## Background
A small builder of special machines for rolling mills, a steel fabricator by trade, needs a rail-guided work roll changing car. This is a heavy powered cart that takes the worn set of work rolls out of a mill stand and puts a fresh set in. The builder sells about two a year, each to one mill's order. Every minute of a roll change is lost production.

## Goals
- Carry two roll sets of 10 t each.
- Pull and push a set with 30 kN. It slides on its own bronze shoes, at a friction of 0.1 to 0.2.
- Exchange worn for fresh within 3 minutes of docking.
- Deliver a set until its chocks and rolls are clear of the car.
- Cover 10 m of track in under 60 s.
- Keep the works cost, with track, below €350,000.

## Constraints
- Size when laden: at most 3,400 mm wide, 8,700 mm long and 2,300 mm high.
- The empty car stays under 16 t, the hall crane's limit.
- Roll set: 910 mm wide and 910 mm high above the running surface, with the lower roll hanging 55 mm below it, rolls 2,940 mm long, chock centres 2,060 mm apart. Its 60 mm draw bar lies 225 mm behind the rear chock and 115 mm above the running surface. Its push pads, 480 mm apart, lie 650 mm behind and 275 mm above.
- Mill: running surface 1,050 mm above the floor rails, side guides 830 mm apart. A fixed 30 mm bar, 930 mm high, is there to hold on to.
- The floor rails lie flush with the hall floor, on a slab 85 mm below it.
- Supply: 400 V three-phase, 32 A, from behind the track. Motors total at most 15 kW.
- Scale, water and grease are everywhere, and people walk past. Crushing gaps follow ISO 13854.
- The builder's milling machine takes pieces up to 650 mm long.

The designer's answer:

### Two sets inside 3.4 m

A 10 t set weighs about 100 kN, so at a friction of 0.1 to 0.2 it resists with 10 to 20 kN. The 30 kN asked for leaves half as much again for a bad joint or dry shoes.

The car must hold an empty lane for the worn set and a full one for the fresh set, and bring either into line with the mill. A turntable with two sets side by side needs a slewing ring that resists tilting when one lane is empty. Its seat must be machined flat in a frame far too large for the builder's milling machine. Lanes one above the other reach at least 1,050 + 2 × 910 = 2,870 mm, which is over the height limit. So I put two lanes side by side on a platform that shifts sideways. The lanes are 950 mm wide at a pitch of 990 mm, so platform and shift take 1,940 + 990 = 2,930 mm of the width.

The platform runs on eight 200 mm rollers on two cross rails. An electric cylinder under the deck moves it: 1.5 kW, 5:1 gearing and a 10 mm screw lead give 50 mm/s, or 20 s a shift. Its 20 N m brake holds 20 × 5 × 2π / 0.01 = 63 kN at the rod, so the platform needs no index bolt. Stop screws set each lane in line.

### Pushing across a joint that moves

The rolls have to end beyond the nose, which takes 4,190 mm of travel. The trolley covers 610 mm more before it meets a parked set, so its stroke is 4,800 mm. A plain hydraulic cylinder of that stroke, in line with the set, would start at the hook, 5.1 m behind the nose tip, and be over 4.8 m long when retracted. That makes the car about 10 m long. A chain along the lane can't cross the joint between platform and frame.

A trolley that walks along a fixed rack can. The racks are module 6, in lengths of 61 teeth: three in each platform lane and two on the bed behind. The gear sits far back in the trolley, so at full stroke it is still 137 mm inside the platform's front rack end.

The 7.5 kW gearmotor gives 2,250 N m. With a 21-tooth pinion on a 42-tooth gear of 126 mm pitch radius, that is 2,250 × 2 / 0.126 = 35.7 kN before losses, at 200 mm/s. The pinion teeth see 30,000 / (70 × 6 × 0.33) = 216 MPa, and their flanks about 1,070 MPa of contact pressure, so gears and racks are 42CrMo4. Their teeth must be hardened, which the model doesn't specify yet.

The racks must keep their pitch across the joint, and the push must get from platform to frame. A bar under the platform does both. It runs between four track rollers on the bed, with 0.1 mm of play.

The push pads lie 355 mm above the rack's pitch line, which tips the trolley with 30 × 0.355 = 10.7 kN m. Its own weight, an estimated 0.95 t on wheels 1,020 mm apart, resists with only about half of that, and the rack pushes the gear up with 11 kN besides. Four track rollers under the lane rails therefore hold it down, with 1.5 mm of clearance.

The hook's jaw pulls in line with its pivot, so the load doesn't open it. Over the jaw it is 53 mm deep and 50 mm thick. With 30 kN acting 61.5 mm off that section, bending and tension add up to 90 MPa.

### Holding on to the mill

A push of 30 kN would roll the car backwards. A latch on the nose drops behind the mill's bar, also in line with its pivot. Its section over the bar, 50 × 30 mm, sees 123 MPa, and its 20 mm pin 48 MPa in double shear. Bending is worse for the pin: 30 × (30 + 2 × 20 + 4 × 1) / 8 = 277 N m, or about 350 MPa, and 530 MPa at the drive's 45 kN peak, so it is made of quenched and tempered 42CrMo4, which yields at 750 MPa. When a set is pulled out, the nose tip simply bears on the mill.

The laden car has ½ × 32,000 × 0.335² = 1.8 kJ at full speed. If the drive keeps pushing at its peak of 22.5 kN over 250 mm, that adds 5.6 kJ. A hydraulic buffer on the front floor stop takes this at about 30 kN mean, before the nose touches. At the rear a foam buffer meets a plain stop. With about 80 mm of crush the mean force is 45 kN, and I size its support for 100 kN.

### Wheels and travel

The worst wheel is a front one. One set is half out with its centre 440 mm ahead of the front axle (55 kN), the other stands 990 mm to that side (58 kN), and the car adds a quarter of its 12 t (29 kN). I use 150 kN. The stub axle is 110 mm thick between bearings 210 mm apart, so it sees 150 × 0.21 / 4 = 7.9 kN m, or 60 MPa. Each wheel is a bought 400 mm crane wheel between two 22220 bearings. Their housings bolt into open jaws in the side beams, so a wheel drops out as a unit, a rear one once its drive is off. The left wheels guide, and the right ones have wider grooves to take up errors of gauge.

A 5.5 kW, 90:1 gearmotor puts 3.1 kN m on the rear axle, or 15.5 kN at the rails. Rolling resistance at 1.5% of 32 t is 4.7 kN. A second gearmotor and inverter would keep the right wheel in step, but a tube with two half gear couplings does it for less.

The A65 floor rail is 75 mm high and stands on a 10 mm trough floor, which fills the 85 mm down to the slab.

### A frame too big for the milling machine

Frame and platform are welded, mostly from S355 plate, bar and hollow section. The frame is 5.9 m long, and the milling machine takes 650 mm. Sending it out for machining would cost transport and a large machine for every car. Instead, every lane rail, cross rail and rack is levelled to 0.2 mm on a shim at each screw, 1 to 11 mm thick. That is slow fitting work, but at two cars a year it suits the cost aim. The rack lengths slide 4 mm either way until a toothed gauge fits across the joint. They are then bolted down, and each is secured by a pin welded to the floor.

All 18 running rails are one part, and so are the eight racks. The rails are 450 HB wear plate, because bronze shoes and scale grind along them. Only small parts see the milling machine. The longest are the drive axles, 639 mm, and the cheeks that hold the gears, 597 mm. The racks, 1,146 mm long, have to go to a gear cutter. The guide bar, 1,900 mm, and its 870 mm roller shelf must be finished outside too.

### Cables, assembly and service

A spring reel takes the supply from a trough in the floor. Three cables reach the trolley through an energy chain beside the rack. The chain's loop sticks out behind the frame, so the rear buffer stands on a horn that reaches past it. Motors and sensors have screwed plugs.

The order is: track; frame; wheel units and travel drive; shift cylinder and decks; platform with its rails; bed racks, set to the platform's; rails on nose and bed; trolley; cabinet and housings; gear unit, hook and energy chain; guards and latch. The left rear deck lifts off to reach the travel gearmotor, which leaves its axle once the shrunk coupling hub is pulled off. The wheel bearings are greased from outside.

### Check against the brief

- **Payload, 2 × 10 t:** to be tested laden. The stub axles hold, at 60 MPa against some 100 MPa for 42CrMo4 in rotating bending under a press fit, but the beams of frame and platform must still be worked out before release.
- **30 kN:** met by the drive, with 35.7 kN less some 3% in each open mesh, or 33.6 kN. The whole path from rack to mill is to be tested at full push.
- **Exchange in 3 minutes:** four strokes of 24 s and a 20 s shift make 116 s, plus hook moves and ramps. To be tested.
- **Chocks and rolls clear of the car:** met, rolls by 80 mm and chocks by 180 mm. The yoke with the draw bar still reaches back over the nose.
- **10 m in 60 s:** about 47 s, including the last half metre at 30 mm/s. To be tested.
- **Size:** met, with 3,260 mm over the side hoops, 7,830 mm and 2,070 mm.
- **Mass under 16 t:** estimated at 12 t, and it may come out a tonne or so heavier. To be weighed.
- **Mill and floor interfaces:** met, at 1,050, 830, 930 and 85 mm.
- **Supply:** met. The motors total 15.0 kW, with nothing to spare, and the three large ones would draw 29.5 A together, but past the first 2 mm of a shift the interlocks let only one of them run at a time.
- **ISO 13854:** missed at the stop screws, where the gap closes. The shift runs only while its button is held. That protects only the person who holds it, so before release light curtains or scanners round the platform must stop the shift before a hand gets there, tested against its run-on. Their distance from the platform has to be worked out from that run-on and their own delay, and the model still lacks them. The four side hoops stand 110 mm off the frame on short plates, so the platform stops 125 mm away. Without these plates they would leave 25 mm, and an arm needs 120 mm. The step keeps 130 mm. The trolley stops 50 mm from its end buffers, where a hand needs 100 mm, so it needs the same guarding. Its other gaps and the joints between the lanes must be checked before release. Missed too where the car meets its track stops and the mill: a body needs 500 mm, so scanners on the car or fences must be added.
- **Scale, water and grease:** not shown. Bearings are sealed and the cabinet's filters are IP54, but the racks lie open, so the trolley still needs scrapers ahead of its gear.
- **Cost:** not costed, which must be done before release. Shims instead of large machining, one travel drive, repeated rail lengths and catalogue drives serve it.

One more weak spot is the coupling hub, which is only 76 mm long so that the axle fits the milling machine. Its two keys alone would bear about 110 MPa at 1.5 kN m, so the hub is also shrunk on.

design.py (build123d, millimetres) builds the pieces and their assembly, and ends with product, the parts list, where each made piece names the folder of its shop programs. Its other words: bodies: what moves as one, the first standing still; joins: how the copies of a body hold; joints: a tree, each at 0 in the pose drawn; after: joints that move first; lifts_off: kept on by its weight, or free to be pulled out; stops: copies that meet at the end of a range; loops: pins that close a linkage; couples: gears, screws, belts and cables; followers: pushed along until they touch; cables: drawn only; order: each copy with the way it comes from, and how far; show: about six seconds of the product at work; stands: false if it is held, hung or bolted down; mounted: what a wall, door or bench holds; comes_out: pulls right out; prop: only held or worked on; carries: the load of its use; yearly: how many are made in a year; spec: the ratings, loads, sizes and flows of such a product; drives: what moves each axis; tools: tool points with their payload; unit: two parts of one bought reducer or screw; tolerances: datums, sizes and fits that matter, by piece. Part 1 of 6:

FILE: design.py
import math
from collections import defaultdict
from functools import cache

from build123d import *


# Work roll changing car. x runs across the track, y along it from the guards to the rear, and heights count from the rail head.
UP, DOWN, RIGHT, LEFT, BACK, FRONT = (0, 0, 1), (0, 0, -1), (1, 0, 0), (-1, 0, 0), (0, 1, 0), (0, -1, 0)
SIDES = (-1, 1)
PLATE, SHEET = 20, 3
THREAD_PITCH = {6: 1, 8: 1.25, 10: 1.5, 12: 1.75, 16: 2, 24: 3}
CLEARANCE = {6: 6.6, 8: 9, 10: 11, 12: 13.5, 16: 17.5, 24: 26}
SINK = {12: 26.9, 16: 33.6}  # heads of ISO 10642
CHAMFER, CORNER_R = 1, 2
EDGE_BREAK, LONG_RIM = 0.5, 600  # ground at 45 degrees on sawn ends, on the outline of large plates and covers, and on openings with so long a rim
CLINCH_HOLE = 8.7  # for M6 self-clinching nuts
# Frame and platform are too large for the mill, so rails and racks are levelled to 0.2 on a shim at each screw, 1 to 11 thick as needed
SHIM, SHIM_L = 6, 140

# Track
RAIL_TOP = 85
WHEEL_X = 1390
TRAVEL = (-4000, 6000)
TRACK_Y = (-4000, 11000)
TROUGH_L, TROUGH_W, TROUGH_WALL = 5000, 240, 10
TRACK_STOP_W, TRACK_STOP_L, TRACK_STOP_H, TRACK_GUSSET_X = 340, 400, 700, 90
CAM_X, CAM_W, CAM_H, CAM_L, CAM_WALL = 1190, 80, 200, 1200, 8  # cams for the travel switches at both ends
DOCK_STROKE, DOCK_BUFFER_D, DOCK_BUFFER_L, DOCK_PISTON, DOCK_ROD_D, DOCK_HEAD = 250, 120, 385, (80, 270, 350), 63, (250, 25)
DOCK_FLANGE, DOCK_FLANGE_T, DOCK_BOLTS = 180, 15, [(sx * 60, sz * 60) for sx in SIDES for sz in SIDES]
CABLE_TROUGH_X, CABLE_TROUGH_Y, TRAILING_D = 960, (2600, 12600), 24
ANCHOR_Y, ANCHOR_D, ANCHOR_TURNS = 12900, 300, 3  # the turns round this drum take the reel's pull off the plug
ANCHOR_WIND_R, ANCHOR_PITCH = (ANCHOR_D + TRAILING_D) / 2 + 1, TRAILING_D + 2
FEED_AT = (560, 13800)

# Lanes: nose, platform and bed are one, three and two bays long, and a bay is one length of rack
MODULE, RACK_TEETH, BACKLASH = 6, 61, 0.2
TOOTH_PITCH = math.pi * MODULE
BAY = RACK_TEETH * TOOTH_PITCH
RAIL_GAP, FLOOR_GAP = 4, 10
PLATFORM_FRONT = 175
PLATFORM_Y = PLATFORM_FRONT + 1.5 * BAY
NOSE_Y, BED_Y = PLATFORM_Y - 2 * BAY, PLATFORM_Y + 2.5 * BAY
LANE_PITCH, LANE_HALF = 990, 475
PLATFORM_X = LANE_PITCH / 2
FLOOR_Z = 850
FLOOR_TOP = FLOOR_Z + PLATE
LANE_BEAM_W, LANE_BEAM_H = 60, 130
LANE_BEAM_X, LANE_BEAM_TOP = LANE_HALF - LANE_BEAM_W / 2, FLOOR_TOP + LANE_BEAM_H
RUNNING_W, RUNNING_H, STRIP_H = 130, 44, 30
RAIL_SEAT_Z = LANE_BEAM_TOP + SHIM
RUNNING_Z = RAIL_SEAT_Z + RUNNING_H
RAIL_LEAD_IN = (3, 30)  # taper at each end of a guiding edge
STRIP_BEVEL = (10, 15)  # leads a set in as the crane lowers it
RAIL_SCREWS = [k * 280 for k in (-1.5, -0.5, 0.5, 1.5)]
RACK_W, RACK_H = 70, 100
RACK_LINE = FLOOR_TOP + SHIM + RACK_H - MODULE
RACK_SCREWS = (-480, -220, 220, 480)
# Each rack slides on slots until a toothed gauge drops into it and its neighbour, and is bolted down. Then a pin goes into it from below, through a wide hole, and is welded to the floor
RACK_SHIFT, RACK_PIN_AT, RACK_PIN_SEAT, RACK_PIN_DEPTH = 4, 320, 30, 30
RACK_PIN = [(76, -10, 0), (40, 0, 19), (29.96, 19, 48)]  # from the floor's underside
WASHERS = {  # bore, outside, thickness
    "Washer M16": (17, 30, 3),  # ISO 7089
    "Thick washer M12": (13, 30, 6),  # DIN 7349
    "Washer 20": (20.1, 30, 4),  # ISO 8738
    "Washer 40": (40.1, 56, 6),
    "Shim rings 20": (20.1, 28, 4.5),  # a pack of DIN 988 rings
    "Shim rings 40": (40.1, 50, 4.5),
}

# Undercarriage
FRAME_Y, FRAME_TOP, WEB_BOTTOM = (15, 5925), 500, 160
FLANGE_W, WEB_OFFSET, BOTTOM_T = 190, 80, 15
FRAME_HALF = WHEEL_X - WEB_OFFSET - PLATE / 2
OUTER_FACE = WHEEL_X + WEB_OFFSET + PLATE / 2
WHEEL_D, WHEEL_W, AXLE_Y, WHEEL_WELL = 400, 120, (420, 4420), 280
GUIDE_GROOVE, FREE_GROOVE = 67, 80  # the left wheels guide the car, and the right ones take up errors of gauge
AXLE_Z = WHEEL_D / 2
BOTTOM_Y = (AXLE_Y[0] + WHEEL_WELL, AXLE_Y[1] - WHEEL_WELL)
TAIL_Y = (AXLE_Y[1] + WHEEL_WELL, FRAME_Y[1] - PLATE)
GIRDER_W, GIRDER_H, GIRDER_WALL, END_WALL, GIRDER_R = 150, 300, 12, 16, 24
GIRDER_Z = FRAME_TOP - GIRDER_H / 2
CROSS_RAIL_Y = [PLATFORM_Y + s * 1240 for s in SIDES]
BED_GIRDER_Y = (3720, 4900)
END_GIRDER_Y = (FRAME_Y[0] + GIRDER_W / 2, FRAME_Y[1] - GIRDER_W / 2)
CABLE_WAY_X, CABLE_WAY_Z, CABLE_WAY_D = (-800, -300), 370, 89
BEARER, BEARER_WALL, BEARER_R = 100, 10, 15
BEARER_Y = [PLATFORM_Y + s * 400 for s in SIDES]
TRAY_W, TRAY_H, TRAY_WALL, TRAY_Z = 120, 45, 6, 225
TRAY_L = CROSS_RAIL_Y[1] - CROSS_RAIL_Y[0] - GIRDER_W
BED_TRAY_L, BED_TRAY_Z = BED_GIRDER_Y[1] - BED_GIRDER_Y[0] - GIRDER_W, CABLE_WAY_Z - 60  # it carries the cables over the line shaft
DECK_T, DECK_HALF, DECK_INNER, DECK_EDGE, DECK_SLOT = 10, 1298, 480, 28, 70
DECK_GAP, HATCH_EDGE, HATCH_HALF = 2, -540, 418  # hatch over the shift motor
DECK_TOP = FRAME_TOP + DECK_T
DECK_SCREW_X, DECK_SCREW_ROW = (-1150, -600, 600, 1150), 42
REAR_DECK_ROWS = (CROSS_RAIL_Y[1] + DECK_SCREW_ROW, BED_GIRDER_Y[0] + DECK_SCREW_ROW, BED_GIRDER_Y[1] - DECK_SCREW_ROW, END_GIRDER_Y[1])
CABINET_DECK_ROWS = (BED_GIRDER_Y[1] + DECK_SCREW_ROW, END_GIRDER_Y[1])
SEAT_W, SEAT_H, CROSS_RAIL_W, CROSS_RAIL_H, CROSS_RAIL_L = 40, 65, 70, 50, 2630
CROSS_RAIL_TOP = FRAME_TOP + SEAT_H + SHIM + CROSS_RAIL_H
CROSS_RAIL_SCREWS = [k * 310 for k in range(-4, 5)]
STOP_X, STOP_W, STOP_L, STOP_SEAT_H, STOP_H, STOP_BOLTS = 1385, 90, 280, 150, 100, (-100, 100)
STOP_Z = FRAME_TOP + STOP_SEAT_H + STOP_H / 2
HOOP_W, HOOP_Z, HOOP_TUBE, HOOP_WALL, HOOP_R = 400, (350, 945), 40, 4, 6
HOOP_FOOT, HOOP_BOLTS = (440, 130, 10), (-110, 110)
HOOP_ARM = (100, 10, 110)  # it holds the hoop 125 clear of the platform at its stop, for an arm (ISO 13854)
HOOP_BOLT_Z = HOOP_Z[0] + 65
TOE_T, TOE_HALF, TOE_Z, TOE_REACH = 5, WHEEL_WELL - 5, (15, 140), 80  # a toe guard goes round each wheel, 15 over the floor
TOE_EAR, TOE_EAR_TOP, TOE_NOTCH, TOE_BOLTS = 250, 250, 300, [(s * 200, z) for s in SIDES for z in (185, 225)]

# Guards, posts and buffers
GUARD_T, GUARD_HALF, GUARD_Z = 15, 1500, (280, 630, 900)
GUARD_BOLTS_X, GUARD_BOLTS_Z = (620, 1220), (330, 440)
POST, POST_WALL, POST_R, POST_X, POST_Z, CAP_T = 120, 8, 16, 1020, (20, 510), 8
SWEEPER_W, SWEEPER_Z, SWEEPER_OFFSET, SWEEPER_BOLTS = 150, (10, 275), 20, [(-30, 210), (50, 210)]
PANEL_HALF, PANEL_TOP = 412, 650
CLEAT_X, CLEAT_W, CLEAT_Z = 365, 80, (300, 470)
BUFFER_D, BUFFER_L, BUFFER_Z, BUFFER_BOLTS = 330, 160, 480, [(-70, 70), (70, 70)]
HORN_END, HORN_Z = 6620, 400  # a horn carries the rear buffer out beyond the bed and the chain's hood

# Nose and bed
NOSE_TIP, NOSE_STEP_Z, NOSE_KNEE, NOSE_HEEL, NOSE_ROOT_Z, NOSE_TAIL_Z = -1050, 955, 830, (-400, 420), 300, 790
TIE_W, TIE_H, TIE_WALL, TIE_R, TIE_Y, TIE_TOP = 150, 60, 8, 12, -805, 895
BED_WINDOW, BED_TONGUE_W = (500, 180), 200
PUSH_STROKE, OVERTRAVEL = 4800, 50  # the stroke ends with chocks and rolls beyond the nose; the end buffers stand so much further out
BLOCK_W, BLOCK_L, BLOCK_H, BLOCK_Z, BLOCK_BOLTS, BLOCK_BOLT_Z = 120, 120, 90, 950, (-30, 30), 930
END_BUFFER_D, END_BUFFER_L, END_BUFFER_X, END_BUFFER_Z = 80, 80, 340, 955
PAWL_T, PAWL_RISE, PIVOT_D = 30, 35, 20
LUG_OFFSET = PAWL_T / 2 + 1 + PLATE / 2
LATCH_AT, LATCH_L, LATCH_SWING = (-85, -800), 215, 25
LATCH_EYE = (170, -130)  # for its actuator, in (y, z) from the pivot
CATCH_D, CATCH_REACH = 30, 115  # bar that belongs to the mill, level with the latch's pivot
DOCK_SWITCH_AT, DOCK_SWITCH_SCREWS = (-215, -790), (-65, 65)

# Wheelsets. Turned pieces are rows of (diameter, from, to) along their axis, which here starts at the middle of the wheel
WHEEL_BEARING = (100, 180, 82, 128)  # 22220, on an m6 seat in an H7 bore
WHEEL_BORE, WHEEL_KEY = 110, (28, 16, 10, 100)  # H7/s6; DIN 6885 key: width, height, depth in the shaft, length
IDLE_AXLE = [(100.02, -128, -59), (110.08, -59, 60), (120, 60, 82), (100.02, 82, 128)]
DRIVE_AXLE = [*IDLE_AXLE, (90, 128, 155), (69.98, 155, 435), (65.08, 435, 511)]  # the coupling hub is shrunk on, H7/t6, and holds 1.9 kN m or more by that alone
REDUCER_BORE, AXLE_KEY, AXLE_KEY_AT = 70, (20, 12, 7.5, 250), 295  # DIN 6885
HUB_KEY, HUB_KEY_AT = (18, 11, 7, 70), 473  # DIN 6885, two opposite each other; alone they bear 107 MPa at the rated 1.5 kN m
WHEEL_SPACER = [(120, 60, 82)], [(100.1, 60, 82)]
HOUSING = [(215, 62, 90), (290, 90, 115), (215, 115, 132)], [(150, 62, 74), (136, 74, 79), (180, 79, 132)]  # the covers locate the axle; their shims set 0.6 of float
HOUSING_CIRCLE, HOUSING_ANGLES = 255, (-90, -45, 0, 45, 90)
COVER_CIRCLE, COVER_ANGLES, NIPPLE_R = 198, (45, 135, 225, 315), 70
GREASE_LINE_BACK, GREASE_LINE_Z = 120, 450  # the inner bearings are greased from outside
BLIND_COVER = [(179.9, 128.3, 135), (215, 135, 144)], [(165, 128.3, 131)]
OPEN_COVER = BLIND_COVER[0], [*BLIND_COVER[1], (92, 131, 134), (110, 134, 144)]
COUPLING_HUB = [(95, 435, 471), (118, 471, 491), (95, 491, 511)], [(65, 435, 511)]  # the line shaft floats on a half gear coupling at each end
COUPLING_SLEEVE = [(135, 447, 489), (190, 489, 511)], [(96, 447, 455), (118.05, 455, 511)]
SHAFT_FLANGE = [(190, 511, 533)], [(98, 511, 529), (114.6, 529, 533)]
COUPLING_CIRCLE, COUPLING_ANGLES = 160, [22.5 + 45 * k for k in range(8)]
LINE_SHAFT_D, LINE_SHAFT_WALL, LINE_SHAFT_L = 114.3, 8, 2 * (WHEEL_X - 530)
REDUCER_X, REDUCER_W, TRAVEL_MOTOR_TOP = -1095, 280, 1440
REDUCER_FLOAT = 0.6  # of its hollow shaft, between the axle's shoulder and the coupling hub
TORQUE_REACH, TORQUE_T = 150, 30
TORQUE_BUSH, BUSH_SLEEVE = ([(64, 5, 55)], [(36, 5, 55)]), ([(36, 0, 60)], [(24.5, 0, 60)])  # rubber in each gear unit's lug, so that the unit floats on its shaft
TRAVEL_ARM = (-1200, BED_GIRDER_Y[1] - GIRDER_W / 2 - TORQUE_REACH, GIRDER_Z)

# Side shift
ROLLER_D, ROLLER_X = 200, (-660, -220, 220, 660)
ROLLER_Z = CROSS_RAIL_TOP + ROLLER_D / 2
ROLLER_BEARING = (50, 80, -20, 20)  # NNF 5010
ROLLER = [(230, -55, -40), (ROLLER_D, -40, 40), (230, 40, 55)], [(70, -55, -20), (79.98, -20, 20), (83.5, 20, 22.7), (79.98, 22.7, 55)]  # N6 seat
ROLLER_SPACER = [(60, 20, 59.7)], [(50.2, 20, 59.7)]  # faced to suit the gap between the welded bogie plates
ROLLER_PIN = [(49.97, -80, 98)]
BOGIE_HALF, BOGIE_BOTTOM, BOGIE_OFFSET = 795, 640, 70
KEEPER, KEEPER_BITE, KEEPER_BOLTS = (100, 32, 8), 7, (-28, 28)  # DIN 15058 axle holder
KEEPER_RISE = ROLLER_BEARING[0] / 2 - KEEPER_BITE + KEEPER[1] / 2
KEEPER_SLOT = (BOGIE_OFFSET + PLATE / 2 - 0.2, BOGIE_OFFSET + PLATE / 2 + KEEPER[2] + 0.2)
KEEPER_FLOOR = ROLLER_BEARING[0] / 2 - KEEPER_BITE - 0.2
CLAW_BOTTOM, CLAW_BOLTS_Z = 545, (772, 812)
RIB_H, RIB_L = 45, 1900
RIB_Y = [s * y for y in (400, 1.5 * BAY - FLOOR_GAP - PLATE / 2) for s in SIDES]
FLAG, FLAG_Z = (20, 90, 120), 660
# The rollers' flanges stand 5 clear of the rails. A bar under the platform, between two pairs of track rollers on the bed, guides it and takes the pusher's thrust
GUIDE_BAR_W, GUIDE_BAR_H, GUIDE_BAR_Y, GUIDE_PLAY = 40, 60, 3480, 0.1
GUIDE_BOLTS = [s * PLATFORM_X + dx for s in SIDES for dx in (-310, -180, 180, 310)]
THRUST_X, SHELF_T, SHELF_TOP, SHELF_Y, SHELF_NOTCH = 340, 25, 775, (3370, 3850), (260, 3630)
DRIVER_X, DRIVER_W, DRIVER_T, DRIVER_BOLTS = (1060, 1380), 220, 25, [(x, s * 80) for x in (1090, 1310) for s in SIDES]
CYLINDER_Z, CYLINDER_FOOT_X, CYLINDER_EYE_X, CYLINDER_RATIO, SCREW_LEAD = 350, -1210, 1200, 5, 10
CLEVIS_D, CLEVIS_OFFSET = 40, 40.5
# Each pair of lugs is welded on a spacer. Its pin has a washer and 5 more of grip for the scatter of plate and weld, which shim rings fill to 0.5
CLEVIS_PIN = [(50, -58.5, -50.5), (39.95, -50.5, 61.5), (37.5, 61.5, 63.4), (39.95, 63.4, 69.5)]  # groove for DIN 471
PIVOT_PIN = [(28, -41, -36), (19.95, -36, 45), (19, 45, 46.4), (19.95, 46.4, 51)]  # groove for DIN 471

# Retainers: each stands up in front of the parked set by the weight of its tail, and a cam lays it down as its lane comes to the middle
RETAINER_X, RETAINER_Y, RETAINER_Z, RETAINER_SWING = 295, 440, 810, 72
RETAINER_W, RETAINER_T, RETAINER_L, RETAINER_TAIL, RETAINER_SLOT = 70, 59, 250, 190, 275  # it is ground from 60 plate, for 1 of play at each lug
CAM_NOSE_X, CAM_NOSE_R = 435, 20
CAM_NOSE_Z = RETAINER_Z - (RETAINER_W / 2 + CAM_NOSE_R + (CAM_NOSE_X - RETAINER_X) * math.cos(math.radians(RETAINER_SWING))) / math.sin(math.radians(RETAINER_SWING))

# Pusher
BEAM, BEAM_WALL, BEAM_R, BEAM_HALF, BEAM_Y, BEAM_Z = 150, 10, 15, 452, 4225, 1165
BEAM_TOP = BEAM_Z + BEAM / 2
SIDE_T, SIDE_X, SIDE_Y, SIDE_BOTTOM = 25, 307.5, (4300, 5580), 915
SIDE_IN, SIDE_OUT = SIDE_X - SIDE_T / 2, SIDE_X + SIDE_T / 2
STRIKER_W = 90  # pad for the end buffers
STRIKER_Y = (SIDE_Y[0] - PLATE, SIDE_Y[1] + PLATE)
WALL_Y, WALL_BOTTOM = (4340, 4720, 5340), 985
WALL_FRONT, WALL_INSIDE, WALL_BACK = WALL_Y[0] - PLATE / 2, WALL_Y[0] + PLATE / 2, WALL_Y[2] + PLATE / 2
SHOULDER_Y, SHOULDER_TOP = (WALL_Y[0], 4400, 4600), 1345  # each side plate rises behind the front wall, to back it at the height of the buffers
HOOD_Y = (WALL_FRONT + WALL_BACK) / 2
HANDLE_W, HANDLE_H, HANDLE_D, HANDLE_Y = 200, 45, 16, (WALL_FRONT + 60, WALL_BACK - 60)
HOOD_HALF, HOOD_Z, HOOD_SCREWS_Z, HOOD_NOTCH = 375, (1365, 1800), (1420, 1730), 290
PUSHER_WHEEL_D, PUSHER_AXLE_Y = 160, (4440, 5460)
PUSHER_AXLE_Z = RUNNING_Z + PUSHER_WHEEL_D / 2
PUSHER_WHEEL = [(190, 8, 23), (PUSHER_WHEEL_D, 23, 83)], [(70, 8, 28), (79.98, 28, 68), (83.5, 68, 70.7), (79.98, 70.7, 83)]  # N6 seat
WHEEL_PIN = [(49.97, -24, 0), (62, 0, 28), (49.98, 28, 68), (47, 68, 70.2), (49.98, 70.2, 76)]
PIN_WASHER = [(64, 0, 8)], [(CLEARANCE[16], 0, 8)]
HOLD_DOWN_D, HOLD_DOWN_STUD = 80, 30  # KR 80 track roller
HOLD_DOWN_Z = RAIL_SEAT_Z - HOLD_DOWN_D / 2 - 1.5
HOLD_DOWN_SPACER = [(54, 0, 20)], [(30.2, 0, 20)]
GEAR_TEETH, PINION_TEETH = 42, 21
MESH_LIFT = 0.5  # room for errors of height between rails and rack
GEAR_Y, GEAR_Z = PLATFORM_FRONT + 262 * TOOTH_PITCH, RACK_LINE + MODULE * GEAR_TEETH / 2 + MESH_LIFT
PINION_Z = GEAR_Z + MODULE * (GEAR_TEETH + PINION_TEETH) / 2
GEAR_BEARING = (55, 100, 40, 71)  # BS2-2211-2RS, sealed and greased for life
GEAR_KEY = (18, 11, 7, 56)  # DIN 6885; the rack gear is an idler, so its shaft carries no torque
RACK_GEAR = [(MODULE * (GEAR_TEETH + 2), -35, 35)], [(60, -35, 35)]
GEAR_SHAFT = [(55.02, -71, -34), (60.04, -34, 35), (68, 35, 40), (55.02, 40, 71)]
GEAR_SPACER = [(68, 35, 40)], [(55.1, 35, 40)]
PINION_SHAFT = [(55.02, -71, -40), (68, -40, -35), (MODULE * (PINION_TEETH + 2), -35, 35), (68, 35, 40), (55.02, 40, 70), (54.98, 70, 267)]
PINION_KEY, PINION_KEY_AT = (16, 10, 6, 160), 178
PINION_SLEEVE = [(65, 71, 88)], [(55.1, 71, 88)]
GEAR_COVER = [(99.9, 71.3, 75), (140, 75, 85)], [(89, 71.3, 76)]
PINION_COVER = GEAR_COVER[0], [*GEAR_COVER[1], (65.6, 76, 85)]
GEAR_COVER_CIRCLE = 120
CHEEK_T, CHEEK_X, CHEEK_Z, CHEEK_BOLTS_Z = 35, 57.5, (990, 1370), (1030, 1275, 1340)
# Two ties, whose seats are reamed in the set-up of the bearing seats, hold the cheeks square to each other
CHEEK_TIE, CHEEK_TIE_SEAT, CHEEK_TIE_AT, CHEEK_TIE_THREAD = [(19.97, -74, -40), (40, -40, 40), (19.97, 40, 74)], 20, [(-280, 115), (150, 115)], 30
# Once the mesh with the rack is set, each end of a cheek is reamed through the hole in its wall, for a pull-out dowel
DOWEL_D, DOWEL_L, DOWEL_SEAT, DOWEL_DEPTH, DOWEL_Z = 20, 50, 19.96, 34, 1130
CHEEK_Y = (WALL_Y[1] + PLATE / 2, WALL_Y[2] - PLATE / 2 - SHEET)
PUSH_GEAR_X, PUSH_GEAR_W, PUSH_MOTOR_RISE, PUSH_MOTOR_END = 189, 202, 250, -495
PUSH_ARM = (165, CHEEK_Y[0] + TORQUE_REACH, 1450)
BUMPER_D, BUMPER_L, BUMPER_X, BUMPER_Z = 110, 110, 240, 1325
BOX, BOX_X, BOX_Z, BOX_SCREWS = (275, 80, 160), 197.5, 1615, (-105, 105)
MAST_D, MAST_WALL, MAST_AT, MAST_TOP, MAST_PLATE_T, MAST_BOLTS, MAST_HOLE_Z = 70, 4, (410, BEAM_Y), 1835, 10, (-52, 52), 1420
BEACON_D, BEACON_H, BEACON_BASE_H, BEACON_SCREWS = 125, 235, 90, (-49, 49)

# Hook: places in (y, z) from its pivot
HOOK_AT, HOOK_T, HOOK_REACH, HOOK_SWING, HOOK_BOSS = (4095, BEAM_Z), 50, 300, 30, 45
HOOK_EYE, ACTUATOR_TOP = (-105, 60), (165, 660)
HOOK_PLAY = 5  # round the draw bar
HOOK_BUSH = [(50.08, 1, 25), (62, 25, 30)], [(40.1, 1, 30)]  # its bore closes to 40 when it is pressed in
ACTUATOR_L = math.dist(HOOK_EYE, ACTUATOR_TOP)
LATCH_ANCHOR = (LATCH_EYE[0] + 660, LATCH_EYE[1])  # from the latch's pivot

# Energy chain and cable reel
CHAIN_X, CHAIN_W, CHAIN_H, CHAIN_R, CHAIN_LINK, CHAIN_FIXED_Y = -180, 100, 50, 150, 80, 3780
CHAIN_Z = FLOOR_TOP + CHAIN_H / 2
CHAIN_TOP_Z = CHAIN_Z + 2 * CHAIN_R
CHAIN_LOOP_Y = CHAIN_FIXED_Y + (PUSH_STROKE + OVERTRAVEL) / 2 + 2 * CHAIN_LINK  # the end bracket and one link still lie flat at the front buffers
BED_END = CHAIN_LOOP_Y + CHAIN_R + CHAIN_H / 2 + OVERTRAVEL / 2 + 20
CHAIN_HOOD_Y, CHAIN_HOOD_Z = (6000, BED_END + SHEET), (FLOOR_Z - 5, CHAIN_TOP_Z + 65)  # it covers the tongue and the loop, where they stand out of the frame
CHAIN_HOOD_SCREWS = (CHAIN_HOOD_Y[0] + 50, BED_END - 60)
CHAIN_FOOT_SCREWS, CHAIN_ENTRY_Y = [(CHAIN_X + s * 66, CHAIN_FIXED_Y + 30) for s in SIDES], 3680
CHAIN_HOLE_Y = CHAIN_ENTRY_Y + 10
REEL_AT, REEL_CORE, REEL_D, REEL_W, REEL_CIRCLE = (900, 5540, 900), 400, 700, 200, 180
REEL_STAND_X, REEL_FOOT, REEL_FOOT_BOLTS = 1060, (200, 420), [(sx * 65, sy * 170) for sx in SIDES for sy in SIDES]

# Housings on the rear deck, as ranges of x, y and z
RESISTOR_BOX, RESISTOR_FOOT = ((-1240, -520), (3800, 4200), (710, 1120)), 45
RESISTOR_Y, RESISTOR_SCREWS, RESISTOR_FOOT_BOLTS = (-90, 90), (-220, 220), (-140, 140)
TRANSFORMER_BOX, LID_LIP = ((-935, -495), (4300, 4820), (DECK_TOP, 1190)), 35
TRANSFORMER_BOLTS = [(sx * 110, sy * 95) for sx in SIDES for sy in SIDES]
STEP_X, STEP_W, STEP_Y, STEP_TOP = -1405, 170, (3750, 4550), 880  # it stays 130 behind the shifting platform, for a foot (ISO 13854)
STATION, STATION_AT, STATION_SCREWS = (240, 220, 120), (3915, 1045), (-75, 75)
CABINET, CABINET_FLOOR_T, CABINET_LIP, ROOF_EAVE = ((-1480, -495), (4990, 5390), (DECK_TOP, 1395)), 6, 40, 25
CABINET_BOLTS = [(x, y) for x in (-1220, -560) for y in (5170, 5320)]
SILL_H, GASKET_W, GASKET_T, DOOR_GAP = 25, 15, 6, 4
DOOR_RIB, DOOR_RIB_WALL, DOOR_RIB_R, DOOR_RIB_L = 30, 3, 4.5, 760
DOOR_FITTING_X, DOOR_FITTING_Z, LOCK_D, HINGE_T, HINGE_BACK, HINGE_SCREWS = 431, (700, 1200), 22, 4, 35, (-25, 25)  # hinges on the left, locks on the right
FAN_AT, FAN_OPENING, FAN_SCREWS, ISOLATOR_AT, ISOLATOR_HOLE, ISOLATOR_SCREWS = (5190, 660), 125, (-75, 75), (5190, 900), 50, (-42, 42)  # by y and z
OUTLET_AT, REAR_STOP_AT = (-740, 1200), (-1300, 1000)  # on the door, by x and z
ANTENNA_AT = (-1210, 5300)

# Switchgear on the mounting plate, by x and z
MOUNTING_PLATE, MOUNTING_Z, STANDOFF = (880, 760), 980, [(20, 0, 25)]
MOUNTING_SCREWS = [(sx * 415, sz * 355) for sx in SIDES for sz in SIDES]
MOUNTING_FACE = CABINET[1][0] + 2 * SHEET + STANDOFF[0][2]
INVERTER, INVERTER_X, INVERTER_Z = (105, 240, 300), (-1310, -1170), 1130
DIN_RAIL_L, DIN_RAIL_X, DIN_RAIL_Z, DIN_RAIL_SCREWS = 520, -820, (740, 980, 1230), (-230, 230)
MODULES = {  # width, depth, height, rail, places along x
    "Circuit protector": (18, 100, 90, 0, (-1070,)),
    "Terminal strip": (480, 55, 70, 0, (-820,)),
    "Main breaker": (54, 75, 90, 1, (-1050,)),
    "Branch breaker": (54, 75, 90, 1, (-994, -938, -882)),
    "Main contactor": (55, 110, 100, 1, (-824, -767)),
    "Shift inverter": (70, 140, 170, 1, (-698,)),
    "Reversing contactor": (45, 110, 100, 1, (-636, -589)),
    "Power supply": (70, 125, 125, 2, (-1040,)),
    "Controller": (190, 75, 100, 2, (-900,)),
    "Safety relay": (113, 120, 100, 2, (-743,)),
    "Speed monitor": (23, 120, 100, 2, (-672,)),
    "Radio receiver": (90, 70, 110, 2, (-610,)),
}
ENTRY_AT, ENTRY_SLOT, ENTRY_PITCH, ENTRY_WAYS, ENTRY_SCREWS = (-820, MOUNTING_FACE + 35), (484, 40), 30, 16, (-265, 265)

# Sensors
BRACKET, BRACKET_W, SENSOR_RISE, SENSOR_D, SENSOR_L, SENSOR_OUT = (90, 150, 10), 40, 110, 18, 70, 30
BRACKET_BOLTS = (35, 70)
LANE_GAP = 6  # the flag comes at a lane switch head-on, so with a range of 8 it is seen only within 2 of the stop screw
LANE_SENSOR_X, LANE_SENSOR_Y = PLATFORM_X + FLAG[0] / 2 + LANE_GAP + SENSOR_OUT, CROSS_RAIL_Y[1] - BOGIE_OFFSET - PLATE / 2 - 60
SET_SENSOR_AT, SET_SENSOR_SCREWS = (-130, BEAM_Y - 25), (-28, 28)  # under the pusher's beam; it measures along the middle lane to the rear chock
PUSHER_GAP = 3  # its switches still see the pusher when the push lifts it on to its hold-down rollers
PUSHER_SENSOR_Z, LIMIT_PAST = SIDE_BOTTOM - PUSHER_GAP - SENSOR_OUT, 20  # these three look up at the pusher's strikers
HOME_SENSOR_AT, REAR_LIMIT_AT = (SIDE_X, STRIKER_Y[1] - PLATE / 2), (-SIDE_X, STRIKER_Y[1] + LIMIT_PAST)
FRONT_LIMIT_Y = STRIKER_Y[0] - PUSH_STROKE - LIMIT_PAST
# Three travel switches stand in a row, so that either way they meet a cam 810, 410 and 10 before the end
END_SENSOR_Y, END_SENSOR_Z, FINAL_LIMIT = (800, 1200, 1600), CAM_H - RAIL_TOP + 5 + SENSOR_OUT, 10
CAM_Y = (END_SENSOR_Y[-1] + TRAVEL[0] + FINAL_LIMIT - CAM_L / 2, END_SENSOR_Y[0] + TRAVEL[1] - FINAL_LIMIT + CAM_L / 2)
HUB_AT, HUB_SCREWS, HUB_HOLE_Y = (-1235, 2020), (-44, 44), 2150
SIDE_STOP_Y, SIDE_STOP_Z, STOP_BOX_SCREWS = (110, 4700), 610, (-28, 28)  # two stop buttons on each side beam, away from the hoops and over 120 from all that shifts (ISO 13854)
BUTTON_POST, STOP_HOLE_X = (10, 90, 150), FRAME_HALF + FLANGE_W / 2
BUTTON_FACE = STOP_HOLE_X - 28
WEB_HOLE_AT, OVER_WHEEL_Z = (2650, 425), 465

# Plugs, grommets and earth studs
PLUGS = {"Power plug": (40, 1.5, 46, 90), "Signal plug": (23, 1, 26, 55), "Sensor plug": (12, 1, 15, 30)}  # thread, pitch, diameter, length
SOCKET_DEPTH, HUB_SOCKETS = 8, [(x, z) for z in (18, 38) for x in (9, -9, 27, -27)]
SOCKETS = {  # plug, and its place and direction on the unit
    "Travel gearmotor": [("Power plug", (25, 180, 600), DOWN), ("Signal plug", (0, 60, TRAVEL_MOTOR_TOP - AXLE_Z - 32), BACK)],
    "Push gearmotor": [("Power plug", (CHAIN_X - PUSH_GEAR_X, 150, PUSH_MOTOR_RISE - 65), DOWN), ("Signal plug", (PUSH_MOTOR_END + 25 - PUSH_GEAR_X, -55, PUSH_MOTOR_RISE), FRONT)],
    "Shift cylinder": [("Signal plug", (300, 320, 0), BACK)],
    "Hook actuator": [("Signal plug", (50, -50, -105), RIGHT)],
    "Latch actuator": [("Signal plug", (0, -100, -60), UP)],
    **{name: [("Sensor plug", (0, 0, SENSOR_L - SENSOR_OUT), UP)] for name in ("Proximity switch", "Limit switch")},
    "Dock switch": [("Sensor plug", (0, 45, 25), BACK)],
    "Set sensor": [("Sensor plug", (0, -30, 30), FRONT)],
    "Sensor hub": [("Sensor plug", (x, 55, z), BACK) for x, z in HUB_SOCKETS],
}
MAINS_PLUG_AT, MAINS_PLUG_D, MAINS_PLUG_L = (0, -80, 60), 63.4, 130  # IEC 60309, 32 A, five poles
MAST_HOLE, SMALL_HOLE, DECK_HOLE, HUB_HOLE, SENSOR_HOLE_BACK = 16, 25, 60, 80, 130
CABINET_EARTH_AT, DOOR_EARTH_AT, PUSHER_EARTH_AT = (-1120, 680), (-1300, 760), (320, 1450)  # x and z
FRAME_EARTH_AT, TRANSFORMER_EARTH_AT = (-320, 5150), (-830, 4740)  # x and y
RESISTOR_EARTH_AT = (RESISTOR_BOX[0][1] + RESISTOR_FOOT / 2, 4000)
DECK_HOLES = {"resistors": (-880, 4000), "transformer": (-715, 4740), "station": (-1180, 3915), "reel": (640, REEL_AT[1])}

# Roll set
ROLL_END_Y, ROLL_Z, CHOCK_Y, CHOCK_W, CHOCK_L = 120, (1235, 1720), (700, 2760), 910, 400
WORK_ROLL = [(160, 0, 30), (195, 30, 250), (230, 250, 380), (300, 380, 780), (340, 780, 810), (480, 810, 2410), (340, 2410, 2440), (300, 2440, 2840), (195, 2840, 2940)]
CHOCK_GAP, CHOCK_SPACER_X = (1440, 1510), 320
LINER_X, LINER_L, LINER_T, LINER_SCREWS = (350, LANE_HALF - LANE_BEAM_W - 2), 380, 20, (-110, 110)
LINER_LEAD_IN, LINER_BEVEL = (8, 40), 6
COUPLING_STROKE, DRAW_BAR_D = 610, 60
DRAW_BAR_Y = HOOK_AT[0] - HOOK_REACH - COUPLING_STROKE


# Features that many pieces share

def middle(span):
    return (span[0] + span[1]) / 2


def size(span):
    return span[1] - span[0]


def circle_of(diameter, angles, z=0):
    return [(diameter / 2 * math.cos(math.radians(a)), diameter / 2 * math.sin(math.radians(a)), z) for a in angles]


def block(x, y, z, mode=Mode.ADD):
    with Locations((middle(x), middle(y), middle(z))):
        Box(size(x), size(y), size(z), mode=mode)


def rod(d, length, starts, way, mode=Mode.ADD):
    with Locations(*[Plane(p, z_dir=way).location for p in starts]):
        Cylinder(d / 2, length, align=(Align.CENTER, Align.CENTER, Align.MIN), mode=mode)


def drill(d, depth, starts, way):
    rod(d, depth, starts, way, Mode.SUBTRACT)


def tap(d, depth, starts, way):
    """Blind thread, drilled three pitches deeper."""
    drill(d, depth, starts, way)
    blind_hole(d - THREAD_PITCH[d], depth + 3 * THREAD_PITCH[d], starts, way)


def blind_hole(d, depth, starts, way):
    drill(d, depth, starts, way)
    with Locations(*[Plane(p, z_dir=way).offset(depth).location for p in starts]):
        Cone(d / 2, 0, 0.3 * d, align=(Align.CENTER, Align.CENTER, Align.MIN), mode=Mode.SUBTRACT)


def countersink(d, depth, starts, way):
    drill(CLEARANCE[d], depth, starts, way)
    with Locations(*[Plane(p, z_dir=way).location for p in starts]):
        Cone(SINK[d] / 2, 0, SINK[d] / 2, align=(Align.CENTER, Align.CENTER, Align.MIN), mode=Mode.SUBTRACT)


def lead_in(d, start, way):
    with Locations(Plane(start, z_dir=way).location):
        Cone(d / 2 + CHAMFER, 0, d / 2 + CHAMFER, align=(Align.CENTER, Align.CENTER, Align.MIN), mode=Mode.SUBTRACT)


def long_rims(face, over):
    return [face.outer_wire(), *[rim for rim in face.inner_wires() if rim.length > over]]


def break_edges(across, over=LONG_RIM):
    """Chamfers the two outermost faces along that axis: their outline, and the openings whose rim is over that length."""
    flats = faces().filter_by(across).sort_by(across)
    chamfer([edge for face in (flats[0], flats[-1]) for rim in long_rims(face, over) for edge in rim.edges()], EDGE_BREAK)


def contour(rows, inside=False, c=CHAMFER):
    """Corners (radius, z) of a turned face, with its edges broken; the flanks of circlip grooves stay sharp."""
    out, points = -1 if inside else 1, []
    for k, (d, z0, z1) in enumerate(rows):
        for z, way, next_to in ((z0, 1, k - 1), (z1, -1, k + 1)):
            other = rows[next_to] if 0 <= next_to < len(rows) else None
            step = out * (d - other[0]) / 2 if other else d
            groove = other and other[2] - other[1] < 3 and 0 < next_to < len(rows) - 1 and rows[2 * next_to - k][0] == d
            edge = 0 if step < 1 or groove else min(c, step / 2, (z1 - z0) / 4)
            points += [(d / 2 - out * edge, z), (d / 2, z + way * edge)][::way] if edge else [(d / 2, z)]
    return points


def turned(outside, inside=(), c=CHAMFER):
    """Half section of a turned piece; a bore that stops short leaves a floor."""
    start, end = outside[0][1], outside[-1][2]
    bore = contour(inside, True, c) if inside else [(0, start)]
    if inside and inside[-1][2] < end:
        bore = [*bore[:-2], (inside[-1][0] / 2, inside[-1][2]), (0, inside[-1][2])]
    with BuildSketch(Plane.XZ, mode=Mode.PRIVATE) as half:
        Polygon(*contour(outside, False, c), *([(0, end)] if bore[-1][0] == 0 else []), *bore[::-1], align=None)
    return half.sketch


def outline(plane, *corners):
    """Polygon of (u, v) or (u, v, radius) corners."""
    with BuildSketch(plane, mode=Mode.PRIVATE) as shape:
        Polygon(*[c[:2] for c in corners], align=None)
        for u, v, radius in (c for c in corners if len(c) == 3):
            fillet(shape.vertices().sort_by_distance((u, v, 0))[0], radius)
    return shape.sketch


def hollow_section(plane, w, h, wall, r):
    with BuildSketch(plane, mode=Mode.PRIVATE) as shape:
        RectangleRounded(w, h, r)
        RectangleRounded(w - 2 * wall, h - 2 * wall, r - wall, mode=Mode.SUBTRACT)
    return shape.sketch


def folded(plane, path, t=SHEET):
    """Section of a sheet folded square along its outside corners, turning left, with an inside radius of one thickness."""
    ways = [(Vector(*b) - Vector(*a)).normalized() for a, b in zip(path, path[1:])]
    lefts = [Vector(-w.Y, w.X) * t for w in ways]
    inner = [Vector(*p) + shift for p, shift in zip(path, [lefts[0], *(a + b for a, b in zip(lefts, lefts[1:])), lefts[-1]])]
    return outline(plane, path[0], *[(*p, 2 * t) for p in path[1:-1]], path[-1], tuple(inner[-1])[:2], *[(p.X, p.Y, t) for p in inner[-2:0:-1]], tuple(inner[0])[:2])


def folded_cover(plane, path, width, t=SHEET):
    """A folded sheet whose cut edges are broken all round."""
    with BuildSketch(mode=Mode.PRIVATE) as profile:
        add(folded(Plane.XY, path, t))
        chamfer([v for end in (path[0], path[-1]) for v in profile.vertices().sort_by_distance((*end, 0))[:2]], EDGE_BREAK)
    extrude(plane * profile.sketch, width / 2, both=True)
    break_edges(Axis(plane.origin, plane.z_dir))


def lug(plane, root, eye, radius, hole):
    """Ear that runs from a root of two corners to a round eye."""
    eye, touch = Vector(*eye), []
    for corner, hand in zip(root, (1, -1)):
        arm = Vector(*corner) - eye
        touch.append(eye + arm.normalized().rotate(Axis.Z, -hand * math.degrees(math.acos(radius / arm.length))) * radius)
    with BuildSketch(plane, mode=Mode.PRIVATE) as shape:
        with BuildLine():
            Polyline(touch[0], *root, touch[1])
            TangentArc(touch[1], touch[0], tangent=touch[1] - Vector(*root[1]))
        make_face()
        with Locations(eye):
            Circle(hole / 2, mode=Mode.SUBTRACT)
    return shape.sketch


def shim(width, screw):
    """Slotted, so that it goes in from the side."""
    with BuildSketch(mode=Mode.PRIVATE) as leaf:
        RectangleRounded(width, SHIM_L, 3)
        with Locations((width / 2, 0)):
            SlotCenterToCenter(width, CLEARANCE[screw], mode=Mode.SUBTRACT)
    extrude(leaf.sketch, SHIM)


def keyseat(key, d, z, side=1):
    """Round-ended seat in the +X or -X side of a shaft."""
    width, height, depth, length = key
    with BuildSketch(Plane.YZ.offset(side * (d / 2 - depth)), mode=Mode.PRIVATE) as seat:
        with Locations((0, z)):
            SlotOverall(length, width, rotation=90)
    extrude(seat.sketch, side * height, mode=Mode.SUBTRACT)


def keyway_top(key, d):
    return d / 2 + key[1] - key[2] + 0.4


def keyway(key, d, span, both=False):
    block((-keyway_top(key, d) if both else 0, keyway_top(key, d)), (-key[0] / 2, key[0] / 2), span, Mode.SUBTRACT)


def tooth_gaps(teeth):
    """Gaps of a hobbed 20 degree wheel, with a tooth on +X: involute flanks over the fillet that the hob's rounded tip rolls out."""
    pitch_r, depth, tip, angle = MODULE * teeth / 2, 1.25 * MODULE, 0.2 * MODULE, math.radians(20)
    base_r, root_r, out_r, half = pitch_r * math.cos(angle), pitch_r - depth, pitch_r + 1.2 * MODULE, (TOOTH_PITCH + BACKLASH) / 4
    involute = lambda r: math.tan(math.acos(base_r / r)) - math.acos(base_r / r)
    land, root = half - (depth - tip) * math.tan(angle) - tip / math.cos(angle), []
    for k in range(7):
        rolled = Vector(tip - depth, (depth - tip) * math.tan(k / 6 * (math.pi / 2 - angle)))
        cut = Vector(pitch_r, 0) + rolled + rolled.normalized() * tip
        root.append((cut.length, math.atan2(cut.Y, cut.X) + (land - rolled.Y) / pitch_r))
    radii = [root[-1][0] + (out_r - root[-1][0]) * (k / 6) ** 1.5 for k in range(1, 7)]
    flank = [root[-1], *[(r, half / pitch_r - involute(pitch_r) + involute(r)) for r in radii]]
    side = lambda polar, s: [(r * math.cos(a), s * r * math.sin(a)) for r, a in polar]
    with BuildSketch(mode=Mode.PRIVATE) as gap:
        with BuildLine():
            for s in SIDES:
                Spline(*side(root, s))
                Spline(*side(flank, s))
            ThreePointArc(side(root, -1)[0], (root_r, 0), side(root, 1)[0])
            Line(side(flank, -1)[-1], side(flank, 1)[-1])
        make_face()
    with BuildSketch(mode=Mode.PRIVATE) as gaps:
        with PolarLocations(0, teeth, 180 / teeth):
            add(gap.sketch)
    return gaps.sketch


def motor(start, way, d, length, cowl):
    """Finned motor with flange, and a cowl over brake and fan."""
    base = Plane(start, z_dir=way)
    rod(1.1 * d, 0.06 * d, [start], way)
    rod(0.84 * d, length, [start], way)
    with BuildSketch(base.offset(0.15 * d), mode=Mode.PRIVATE) as fins:
        with PolarLocations(0.44 * d, 18):
            Rectangle(0.1 * d, 0.03 * d)
    extrude(fins.sketch, length - cowl - 0.2 * d)
    rod(d, cowl, [base.offset(length - cowl).origin], way)


# Track

def make_rail_trough():
    with BuildPart() as p:
        half = TROUGH_L / 2
        block((-half, half), (-TROUGH_W / 2, TROUGH_W / 2), (0, RAIL_TOP))
        block((-half, half), (TROUGH_WALL - TROUGH_W / 2, TROUGH_W / 2 - TROUGH_WALL), (TROUGH_WALL, RAIL_TOP), Mode.SUBTRACT)
        break_edges(Axis.X)
    return p.part


def make_track_stop_base():
    with BuildPart() as p:
        half = TRACK_STOP_W / 2 + 70
        extrude(outline(Plane.XY, (-half, -PLATE, 20), (half, -PLATE, 20), (half, TRACK_STOP_L, 20), (-half, TRACK_STOP_L, 20)), PLATE)
        drill(CLEARANCE[24], PLATE, [(s * (half - 45), y, 0) for s in SIDES for y in (70, TRACK_STOP_L - 50)], UP)  # floor anchors
        break_edges(Axis.Z, over=0)
    return p.part


def make_track_stop_face():
    with BuildPart() as p:
        half = TRACK_STOP_W / 2
        extrude(outline(Plane.XZ, (-half, 0), (half, 0), (half, TRACK_STOP_H, 30), (-half, TRACK_STOP_H, 30)), -PLATE)
        drill(16, PLATE, [(x, 0, RAIL_TOP + BUFFER_Z - PLATE + z) for x, z in DOCK_BOLTS], BACK)
        break_edges(Axis.Y)
    return p.part


def make_track_stop_gusset():
    with BuildPart() as p:
        foot, top = TRACK_STOP_L - 2 * PLATE, TRACK_STOP_H - PLATE
        extrude(outline(Plane.YZ, (20, 0), (foot, 0), (foot, 40), (40, top), (0, top), (0, 20)), PLATE / 2, both=True)
        break_edges(Axis.X)
    return p.part


def make_limit_cam():
    with BuildPart() as p:
        along = (-CAM_L / 2, CAM_L / 2)
        block(along, (-CAM_H / 2, CAM_H / 2), (0, CAM_W))
        block(along, (CAM_WALL - CAM_H / 2, CAM_H / 2 - CAM_WALL), (CAM_WALL, CAM_W), Mode.SUBTRACT)
        drill(CLEARANCE[12], CAM_WALL, [(s * CAM_L / 3, -CAM_H / 2, CAM_W / 2) for s in SIDES], BACK)  # floor anchors
        break_edges(Axis.X)
    return p.part


# Undercarriage

def side_web():
    """Web of a side beam, with a jaw for each bearing housing."""
    jaw = HOUSING[0][0][0] + 0.6
    with BuildSketch(Plane.YZ, mode=Mode.PRIVATE) as web:
        with Locations((middle(FRAME_Y), (WEB_BOTTOM + FRAME_TOP - PLATE) / 2)):
            Rectangle(size(FRAME_Y) - 2 * PLATE, FRAME_TOP - PLATE - WEB_BOTTOM)
        with Locations(*[(y, AXLE_Z - jaw / 2) for y in AXLE_Y]):
            SlotCenterToCenter(jaw, jaw, rotation=90, mode=Mode.SUBTRACT)
        with Locations(*[(y + across, AXLE_Z + up) for y in AXLE_Y for up, across, _ in circle_of(HOUSING_CIRCLE, HOUSING_ANGLES)]):
            Circle(16 / 2, mode=Mode.SUBTRACT)
    return web.sketch


def make_outer_web():
    with BuildPart() as p:
        extrude(side_web(), PLATE / 2, both=True)
        drill(12, PLATE, [(-PLATE / 2, y + dy, HOOP_BOLT_Z) for y in CROSS_RAIL_Y for dy in HOOP_BOLTS], RIGHT)
        drill(8, PLATE, [(-PLATE / 2, y - GREASE_LINE_BACK, GREASE_LINE_Z) for y in AXLE_Y], RIGHT)
        drill(10, PLATE, [(-PLATE / 2, y + dy, z) for y in AXLE_Y for dy, z in TOE_BOLTS], RIGHT)
        break_edges(Axis.X)
    return p.part


def make_inner_web():
    with BuildPart() as p:
        extrude(side_web(), PLATE / 2, both=True)
        drill(10, PLATE, [(-PLATE / 2, y, END_SENSOR_Z + dz) for y in END_SENSOR_Y for dz in BRACKET_BOLTS], RIGHT)
        drill(SMALL_HOLE, PLATE, [(-PLATE / 2, *WEB_HOLE_AT), *[(-PLATE / 2, y - GREASE_LINE_BACK, GREASE_LINE_Z) for y in AXLE_Y]], RIGHT)
        break_edges(Axis.X)
    return p.part


def make_top_flange():
    with BuildPart() as p:
        Box(FLANGE_W, size(FRAME_Y) - 2 * PLATE, PLATE)
        drill(SMALL_HOLE, PLATE, [(0, y - middle(FRAME_Y), PLATE / 2) for y in SIDE_STOP_Y], DOWN)
        break_edges(Axis.Z)
    return p.part

def make_bottom_flange():
    with BuildPart() as p:
        Box(FLANGE_W, size(BOTTOM_Y), BOTTOM_T)
        break_edges(Axis.Z)
    return p.part


def make_tail_flange():
    with BuildPart() as p:
        Box(FLANGE_W, size(TAIL_Y), BOTTOM_T)
        break_edges(Axis.Z)
    return p.part


def make_beam_end_plate():
    with BuildPart() as p:
        block((FRAME_HALF - WHEEL_X, FRAME_HALF - WHEEL_X + FLANGE_W), (-PLATE / 2, PLATE / 2), (WEB_BOTTOM - BOTTOM_T, FRAME_TOP))
        drill(16, PLATE, [(x, -PLATE / 2, z) for x, z in SWEEPER_BOLTS], BACK)
        break_edges(Axis.Y)
    return p.part


def make_cross_girder():
    with BuildPart() as p:
        extrude(hollow_section(Plane.YZ, GIRDER_W, GIRDER_H, GIRDER_WALL, GIRDER_R), FRAME_HALF, both=True)
        drill(CABLE_WAY_D, GIRDER_W, [(x, -GIRDER_W / 2, CABLE_WAY_Z - GIRDER_Z) for x in CABLE_WAY_X], BACK)
        drill(10, GIRDER_WALL, [(x, s * DECK_SCREW_ROW, GIRDER_H / 2) for x in DECK_SCREW_X for s in SIDES], DOWN)
    return p.part


def make_end_girder():
    with BuildPart() as p:
        extrude(hollow_section(Plane.YZ, GIRDER_W, GIRDER_H, END_WALL, GIRDER_R), FRAME_HALF, both=True)
        drill(16, END_WALL, [(s * x, -GIRDER_W / 2, z - GIRDER_Z) for s in SIDES for x in (CLEAT_X, *GUARD_BOLTS_X) for z in GUARD_BOLTS_Z], BACK)
        drill(10, END_WALL, [(x, 0, GIRDER_H / 2) for x in DECK_SCREW_X], DOWN)
    return p.part


def make_deck_bearer():
    with BuildPart() as p:
        extrude(hollow_section(Plane.YZ, BEARER, BEARER, BEARER_WALL, BEARER_R), FRAME_HALF, both=True)
        drill(10, BEARER_WALL, [(x, 0, BEARER / 2) for x in DECK_SCREW_X], DOWN)
    return p.part


def make_cable_tray(length):
    with BuildPart() as p:
        block((-length / 2, length / 2), (-TRAY_W / 2, TRAY_W / 2), (0, TRAY_H))
        block((-length / 2, length / 2), (TRAY_WALL - TRAY_W / 2, TRAY_W / 2 - TRAY_WALL), (TRAY_WALL, TRAY_H), Mode.SUBTRACT)
    return p.part


def make_rail_seat():
    with BuildPart() as p:
        Box(CROSS_RAIL_L, SEAT_W, SEAT_H)
        tap(12, 30, [(x, 0, SEAT_H / 2) for x in CROSS_RAIL_SCREWS], DOWN)
        break_edges(Axis.X)
    return p.part


def make_cross_rail_shim():
    with BuildPart() as p:
        shim(SEAT_W, 12)
    return p.part


def make_cross_rail():
    with BuildPart() as p:
        Box(CROSS_RAIL_L, CROSS_RAIL_W, CROSS_RAIL_H)
        countersink(12, CROSS_RAIL_H, [(x, 0, CROSS_RAIL_H / 2) for x in CROSS_RAIL_SCREWS], DOWN)
        break_edges(Axis.X)
    return p.part


def make_stop_seat():
    with BuildPart() as p:
        Box(STOP_W, STOP_L, STOP_SEAT_H)
        tap(16, 36, [(0, y, STOP_SEAT_H / 2) for y in STOP_BOLTS], DOWN)
        break_edges(Axis.Y)
    return p.part


def make_button_post():
    with BuildPart() as p:
        t, w, h = BUTTON_POST
        extrude(outline(Plane.YZ, (-w / 2, 0), (w / 2, 0), (w / 2, h, 10), (-w / 2, h, 10)), -t)
        drill(6, t, [(0, y, SIDE_STOP_Z - FRAME_TOP) for y in STOP_BOX_SCREWS], LEFT)
    return p.part


def make_stop_block():
    with BuildPart() as p:
        Box(STOP_W, STOP_L, STOP_H)
        drill(CLEARANCE[16], STOP_H, [(0, y, STOP_H / 2) for y in STOP_BOLTS], DOWN)
        drill(24, STOP_W, [(-STOP_W / 2, 0, 0)], RIGHT)
        break_edges(Axis.Y)
    return p.part


def make_torque_bracket():
    with BuildPart() as p:
        extrude(lug(Plane.YZ, ((0, 75), (0, -75)), (TORQUE_REACH, 0), 42, 24), TORQUE_T / 2, both=True)
    return p.part


def make_cylinder_lug():
    with BuildPart() as p:
        extrude(lug(Plane.XZ, ((-FRAME_HALF - CYLINDER_FOOT_X, 90), (-FRAME_HALF - CYLINDER_FOOT_X, -90)), (0, 0), 48, CLEVIS_D), PLATE / 2, both=True)
        lead_in(CLEVIS_D, (0, -PLATE / 2, 0), BACK)
    return p.part


def middle_deck(side):
    """Half of the deck under the platform, notched for the hatch and for the platform's lugs."""
    far, notch, edge = side * (CROSS_RAIL_Y[1] - PLATFORM_Y - DECK_EDGE), side * (HATCH_HALF + DECK_GAP), HATCH_EDGE + DECK_GAP
    corners = [(-DECK_HALF, notch), (edge, notch, 10), (edge, side), (0, side), (0, side * DECK_SLOT, 15), (DECK_HALF, side * DECK_SLOT), (DECK_HALF, far), (-DECK_HALF, far)]
    extrude(outline(Plane.XY, *corners[::side]), DECK_T)
    drill(CLEARANCE[10], DECK_T, [(x, side * (CROSS_RAIL_Y[1] - DECK_SCREW_ROW - PLATFORM_Y), 0) for x in DECK_SCREW_X], UP)
    drill(CLEARANCE[10], DECK_T, [(x, side * (BEARER_Y[1] - PLATFORM_Y), 0) for x in DECK_SCREW_X if x > HATCH_EDGE], UP)


def make_front_deck():
    with BuildPart() as p:
        middle_deck(-1)
        break_edges(Axis.Z)
    return p.part


def make_middle_deck():
    with BuildPart() as p:
        middle_deck(1)
        sensor_y = LANE_SENSOR_Y - PLATFORM_Y
        drill(10, DECK_T, [(s * (LANE_SENSOR_X + dx), sensor_y, 0) for s in SIDES for dx in BRACKET_BOLTS], UP)
        drill(SMALL_HOLE, DECK_T, [(s * (LANE_SENSOR_X + SENSOR_HOLE_BACK), sensor_y, 0) for s in SIDES], UP)
        break_edges(Axis.Z)
    return p.part


def make_deck_hatch():
    with BuildPart() as p:
        extrude(outline(Plane.XY, (-DECK_HALF, -HATCH_HALF), (HATCH_EDGE, -HATCH_HALF, 10), (HATCH_EDGE, HATCH_HALF, 10), (-DECK_HALF, HATCH_HALF)), DECK_T)
        drill(CLEARANCE[10], DECK_T, [(x, y - PLATFORM_Y, 0) for x in DECK_SCREW_X if x < HATCH_EDGE for y in BEARER_Y], UP)
        drill(6, DECK_T, [(HUB_AT[0] + dx, HUB_AT[1] - PLATFORM_Y, 0) for dx in HUB_SCREWS], UP)
        drill(HUB_HOLE, DECK_T, [(HUB_AT[0], HUB_HOLE_Y - PLATFORM_Y, 0)], UP)
        break_edges(Axis.Z)
    return p.part


def rear_deck(side, span, rows):
    block(sorted((side * DECK_INNER, side * DECK_HALF)), span, (0, DECK_T))
    drill(CLEARANCE[10], DECK_T, [(x, y, 0) for x in DECK_SCREW_X if x * side > 0 for y in rows], UP)


def entry_slot(z, t):
    with BuildSketch(Plane.XY.offset(z), mode=Mode.PRIVATE) as slot:
        with Locations(ENTRY_AT):
            RectangleRounded(*ENTRY_SLOT, 8)
    extrude(slot.sketch, t, mode=Mode.SUBTRACT)


def resistor_bolts():
    return [(x + s * RESISTOR_FOOT / 2, middle(RESISTOR_BOX[1]) + dy) for s, x in zip(SIDES, RESISTOR_BOX[0]) for dy in RESISTOR_FOOT_BOLTS]


def transformer_bolts():
    return [(middle(TRANSFORMER_BOX[0]) + dx, middle(TRANSFORMER_BOX[1]) - 40 + dy) for dx, dy in TRANSFORMER_BOLTS]


def make_left_deck():
    """It lifts off with its two housings, which frees the travel gearmotor."""
    with BuildPart() as p:
        rear_deck(-1, (CROSS_RAIL_Y[1] + DECK_EDGE, BED_GIRDER_Y[1] - DECK_GAP / 2), REAR_DECK_ROWS[:-1])
        with BuildSketch():
            with Locations((REDUCER_X, AXLE_Y[1] + 60)):
                RectangleRounded(306, 440, 30)  # opening for the travel motor
        extrude(amount=DECK_T, mode=Mode.SUBTRACT)
        drill(10, DECK_T, [(x, y, 0) for x, y in (*resistor_bolts(), *transformer_bolts())], UP)
        drill(8, DECK_T, [(*RESISTOR_EARTH_AT, 0), (*TRANSFORMER_EARTH_AT, 0)], UP)
        drill(DECK_HOLE, DECK_T, [(*DECK_HOLES[k], 0) for k in ("resistors", "transformer", "station")], UP)
        break_edges(Axis.Z)
    return p.part


def make_cabinet_deck():
    with BuildPart() as p:
        rear_deck(-1, (BED_GIRDER_Y[1] + DECK_GAP / 2, FRAME_Y[1]), CABINET_DECK_ROWS)
        entry_slot(0, DECK_T)
        drill(CLEARANCE[10], DECK_T, [(ENTRY_AT[0] + dx, ENTRY_AT[1], 0) for dx in ENTRY_SCREWS], UP)  # room for the tips of the entry's screws
        drill(10, DECK_T, [(x, y, 0) for x, y in CABINET_BOLTS], UP)
        break_edges(Axis.Z)
    return p.part


def make_right_deck():
    with BuildPart() as p:
        rear_deck(1, (CROSS_RAIL_Y[1] + DECK_EDGE, FRAME_Y[1]), REAR_DECK_ROWS)
        drill(10, DECK_T, [(REEL_STAND_X + dx, REEL_AT[1] + dy, 0) for dx, dy in REEL_FOOT_BOLTS], UP)
        drill(DECK_HOLE, DECK_T, [(*DECK_HOLES["reel"], 0)], UP)
        break_edges(Axis.Z)
    return p.part


def make_hoop_leg():
    with BuildPart() as p:
        extrude(hollow_section(Plane.XY, HOOP_TUBE, HOOP_TUBE, HOOP_WALL, HOOP_R), size(HOOP_Z))
        split(bisect_by=Plane((0, 0, size(HOOP_Z) - HOOP_TUBE / 2), z_dir=(-1, 0, 1)), keep=Keep.BOTTOM)
    return p.part


def make_hoop_bar():
    with BuildPart() as p:
        extrude(hollow_section(Plane.YZ, HOOP_TUBE, HOOP_TUBE, HOOP_WALL, HOOP_R), HOOP_W / 2, both=True)
        for s in SIDES:
            split(bisect_by=Plane((s * (HOOP_W - HOOP_TUBE) / 2, 0, 0), z_dir=(s, 0, -1)), keep=Keep.BOTTOM)
    return p.part


def make_hoop_arm():
    with BuildPart() as p:
        Box(*HOOP_ARM)
        break_edges(Axis.Y)
    return p.part
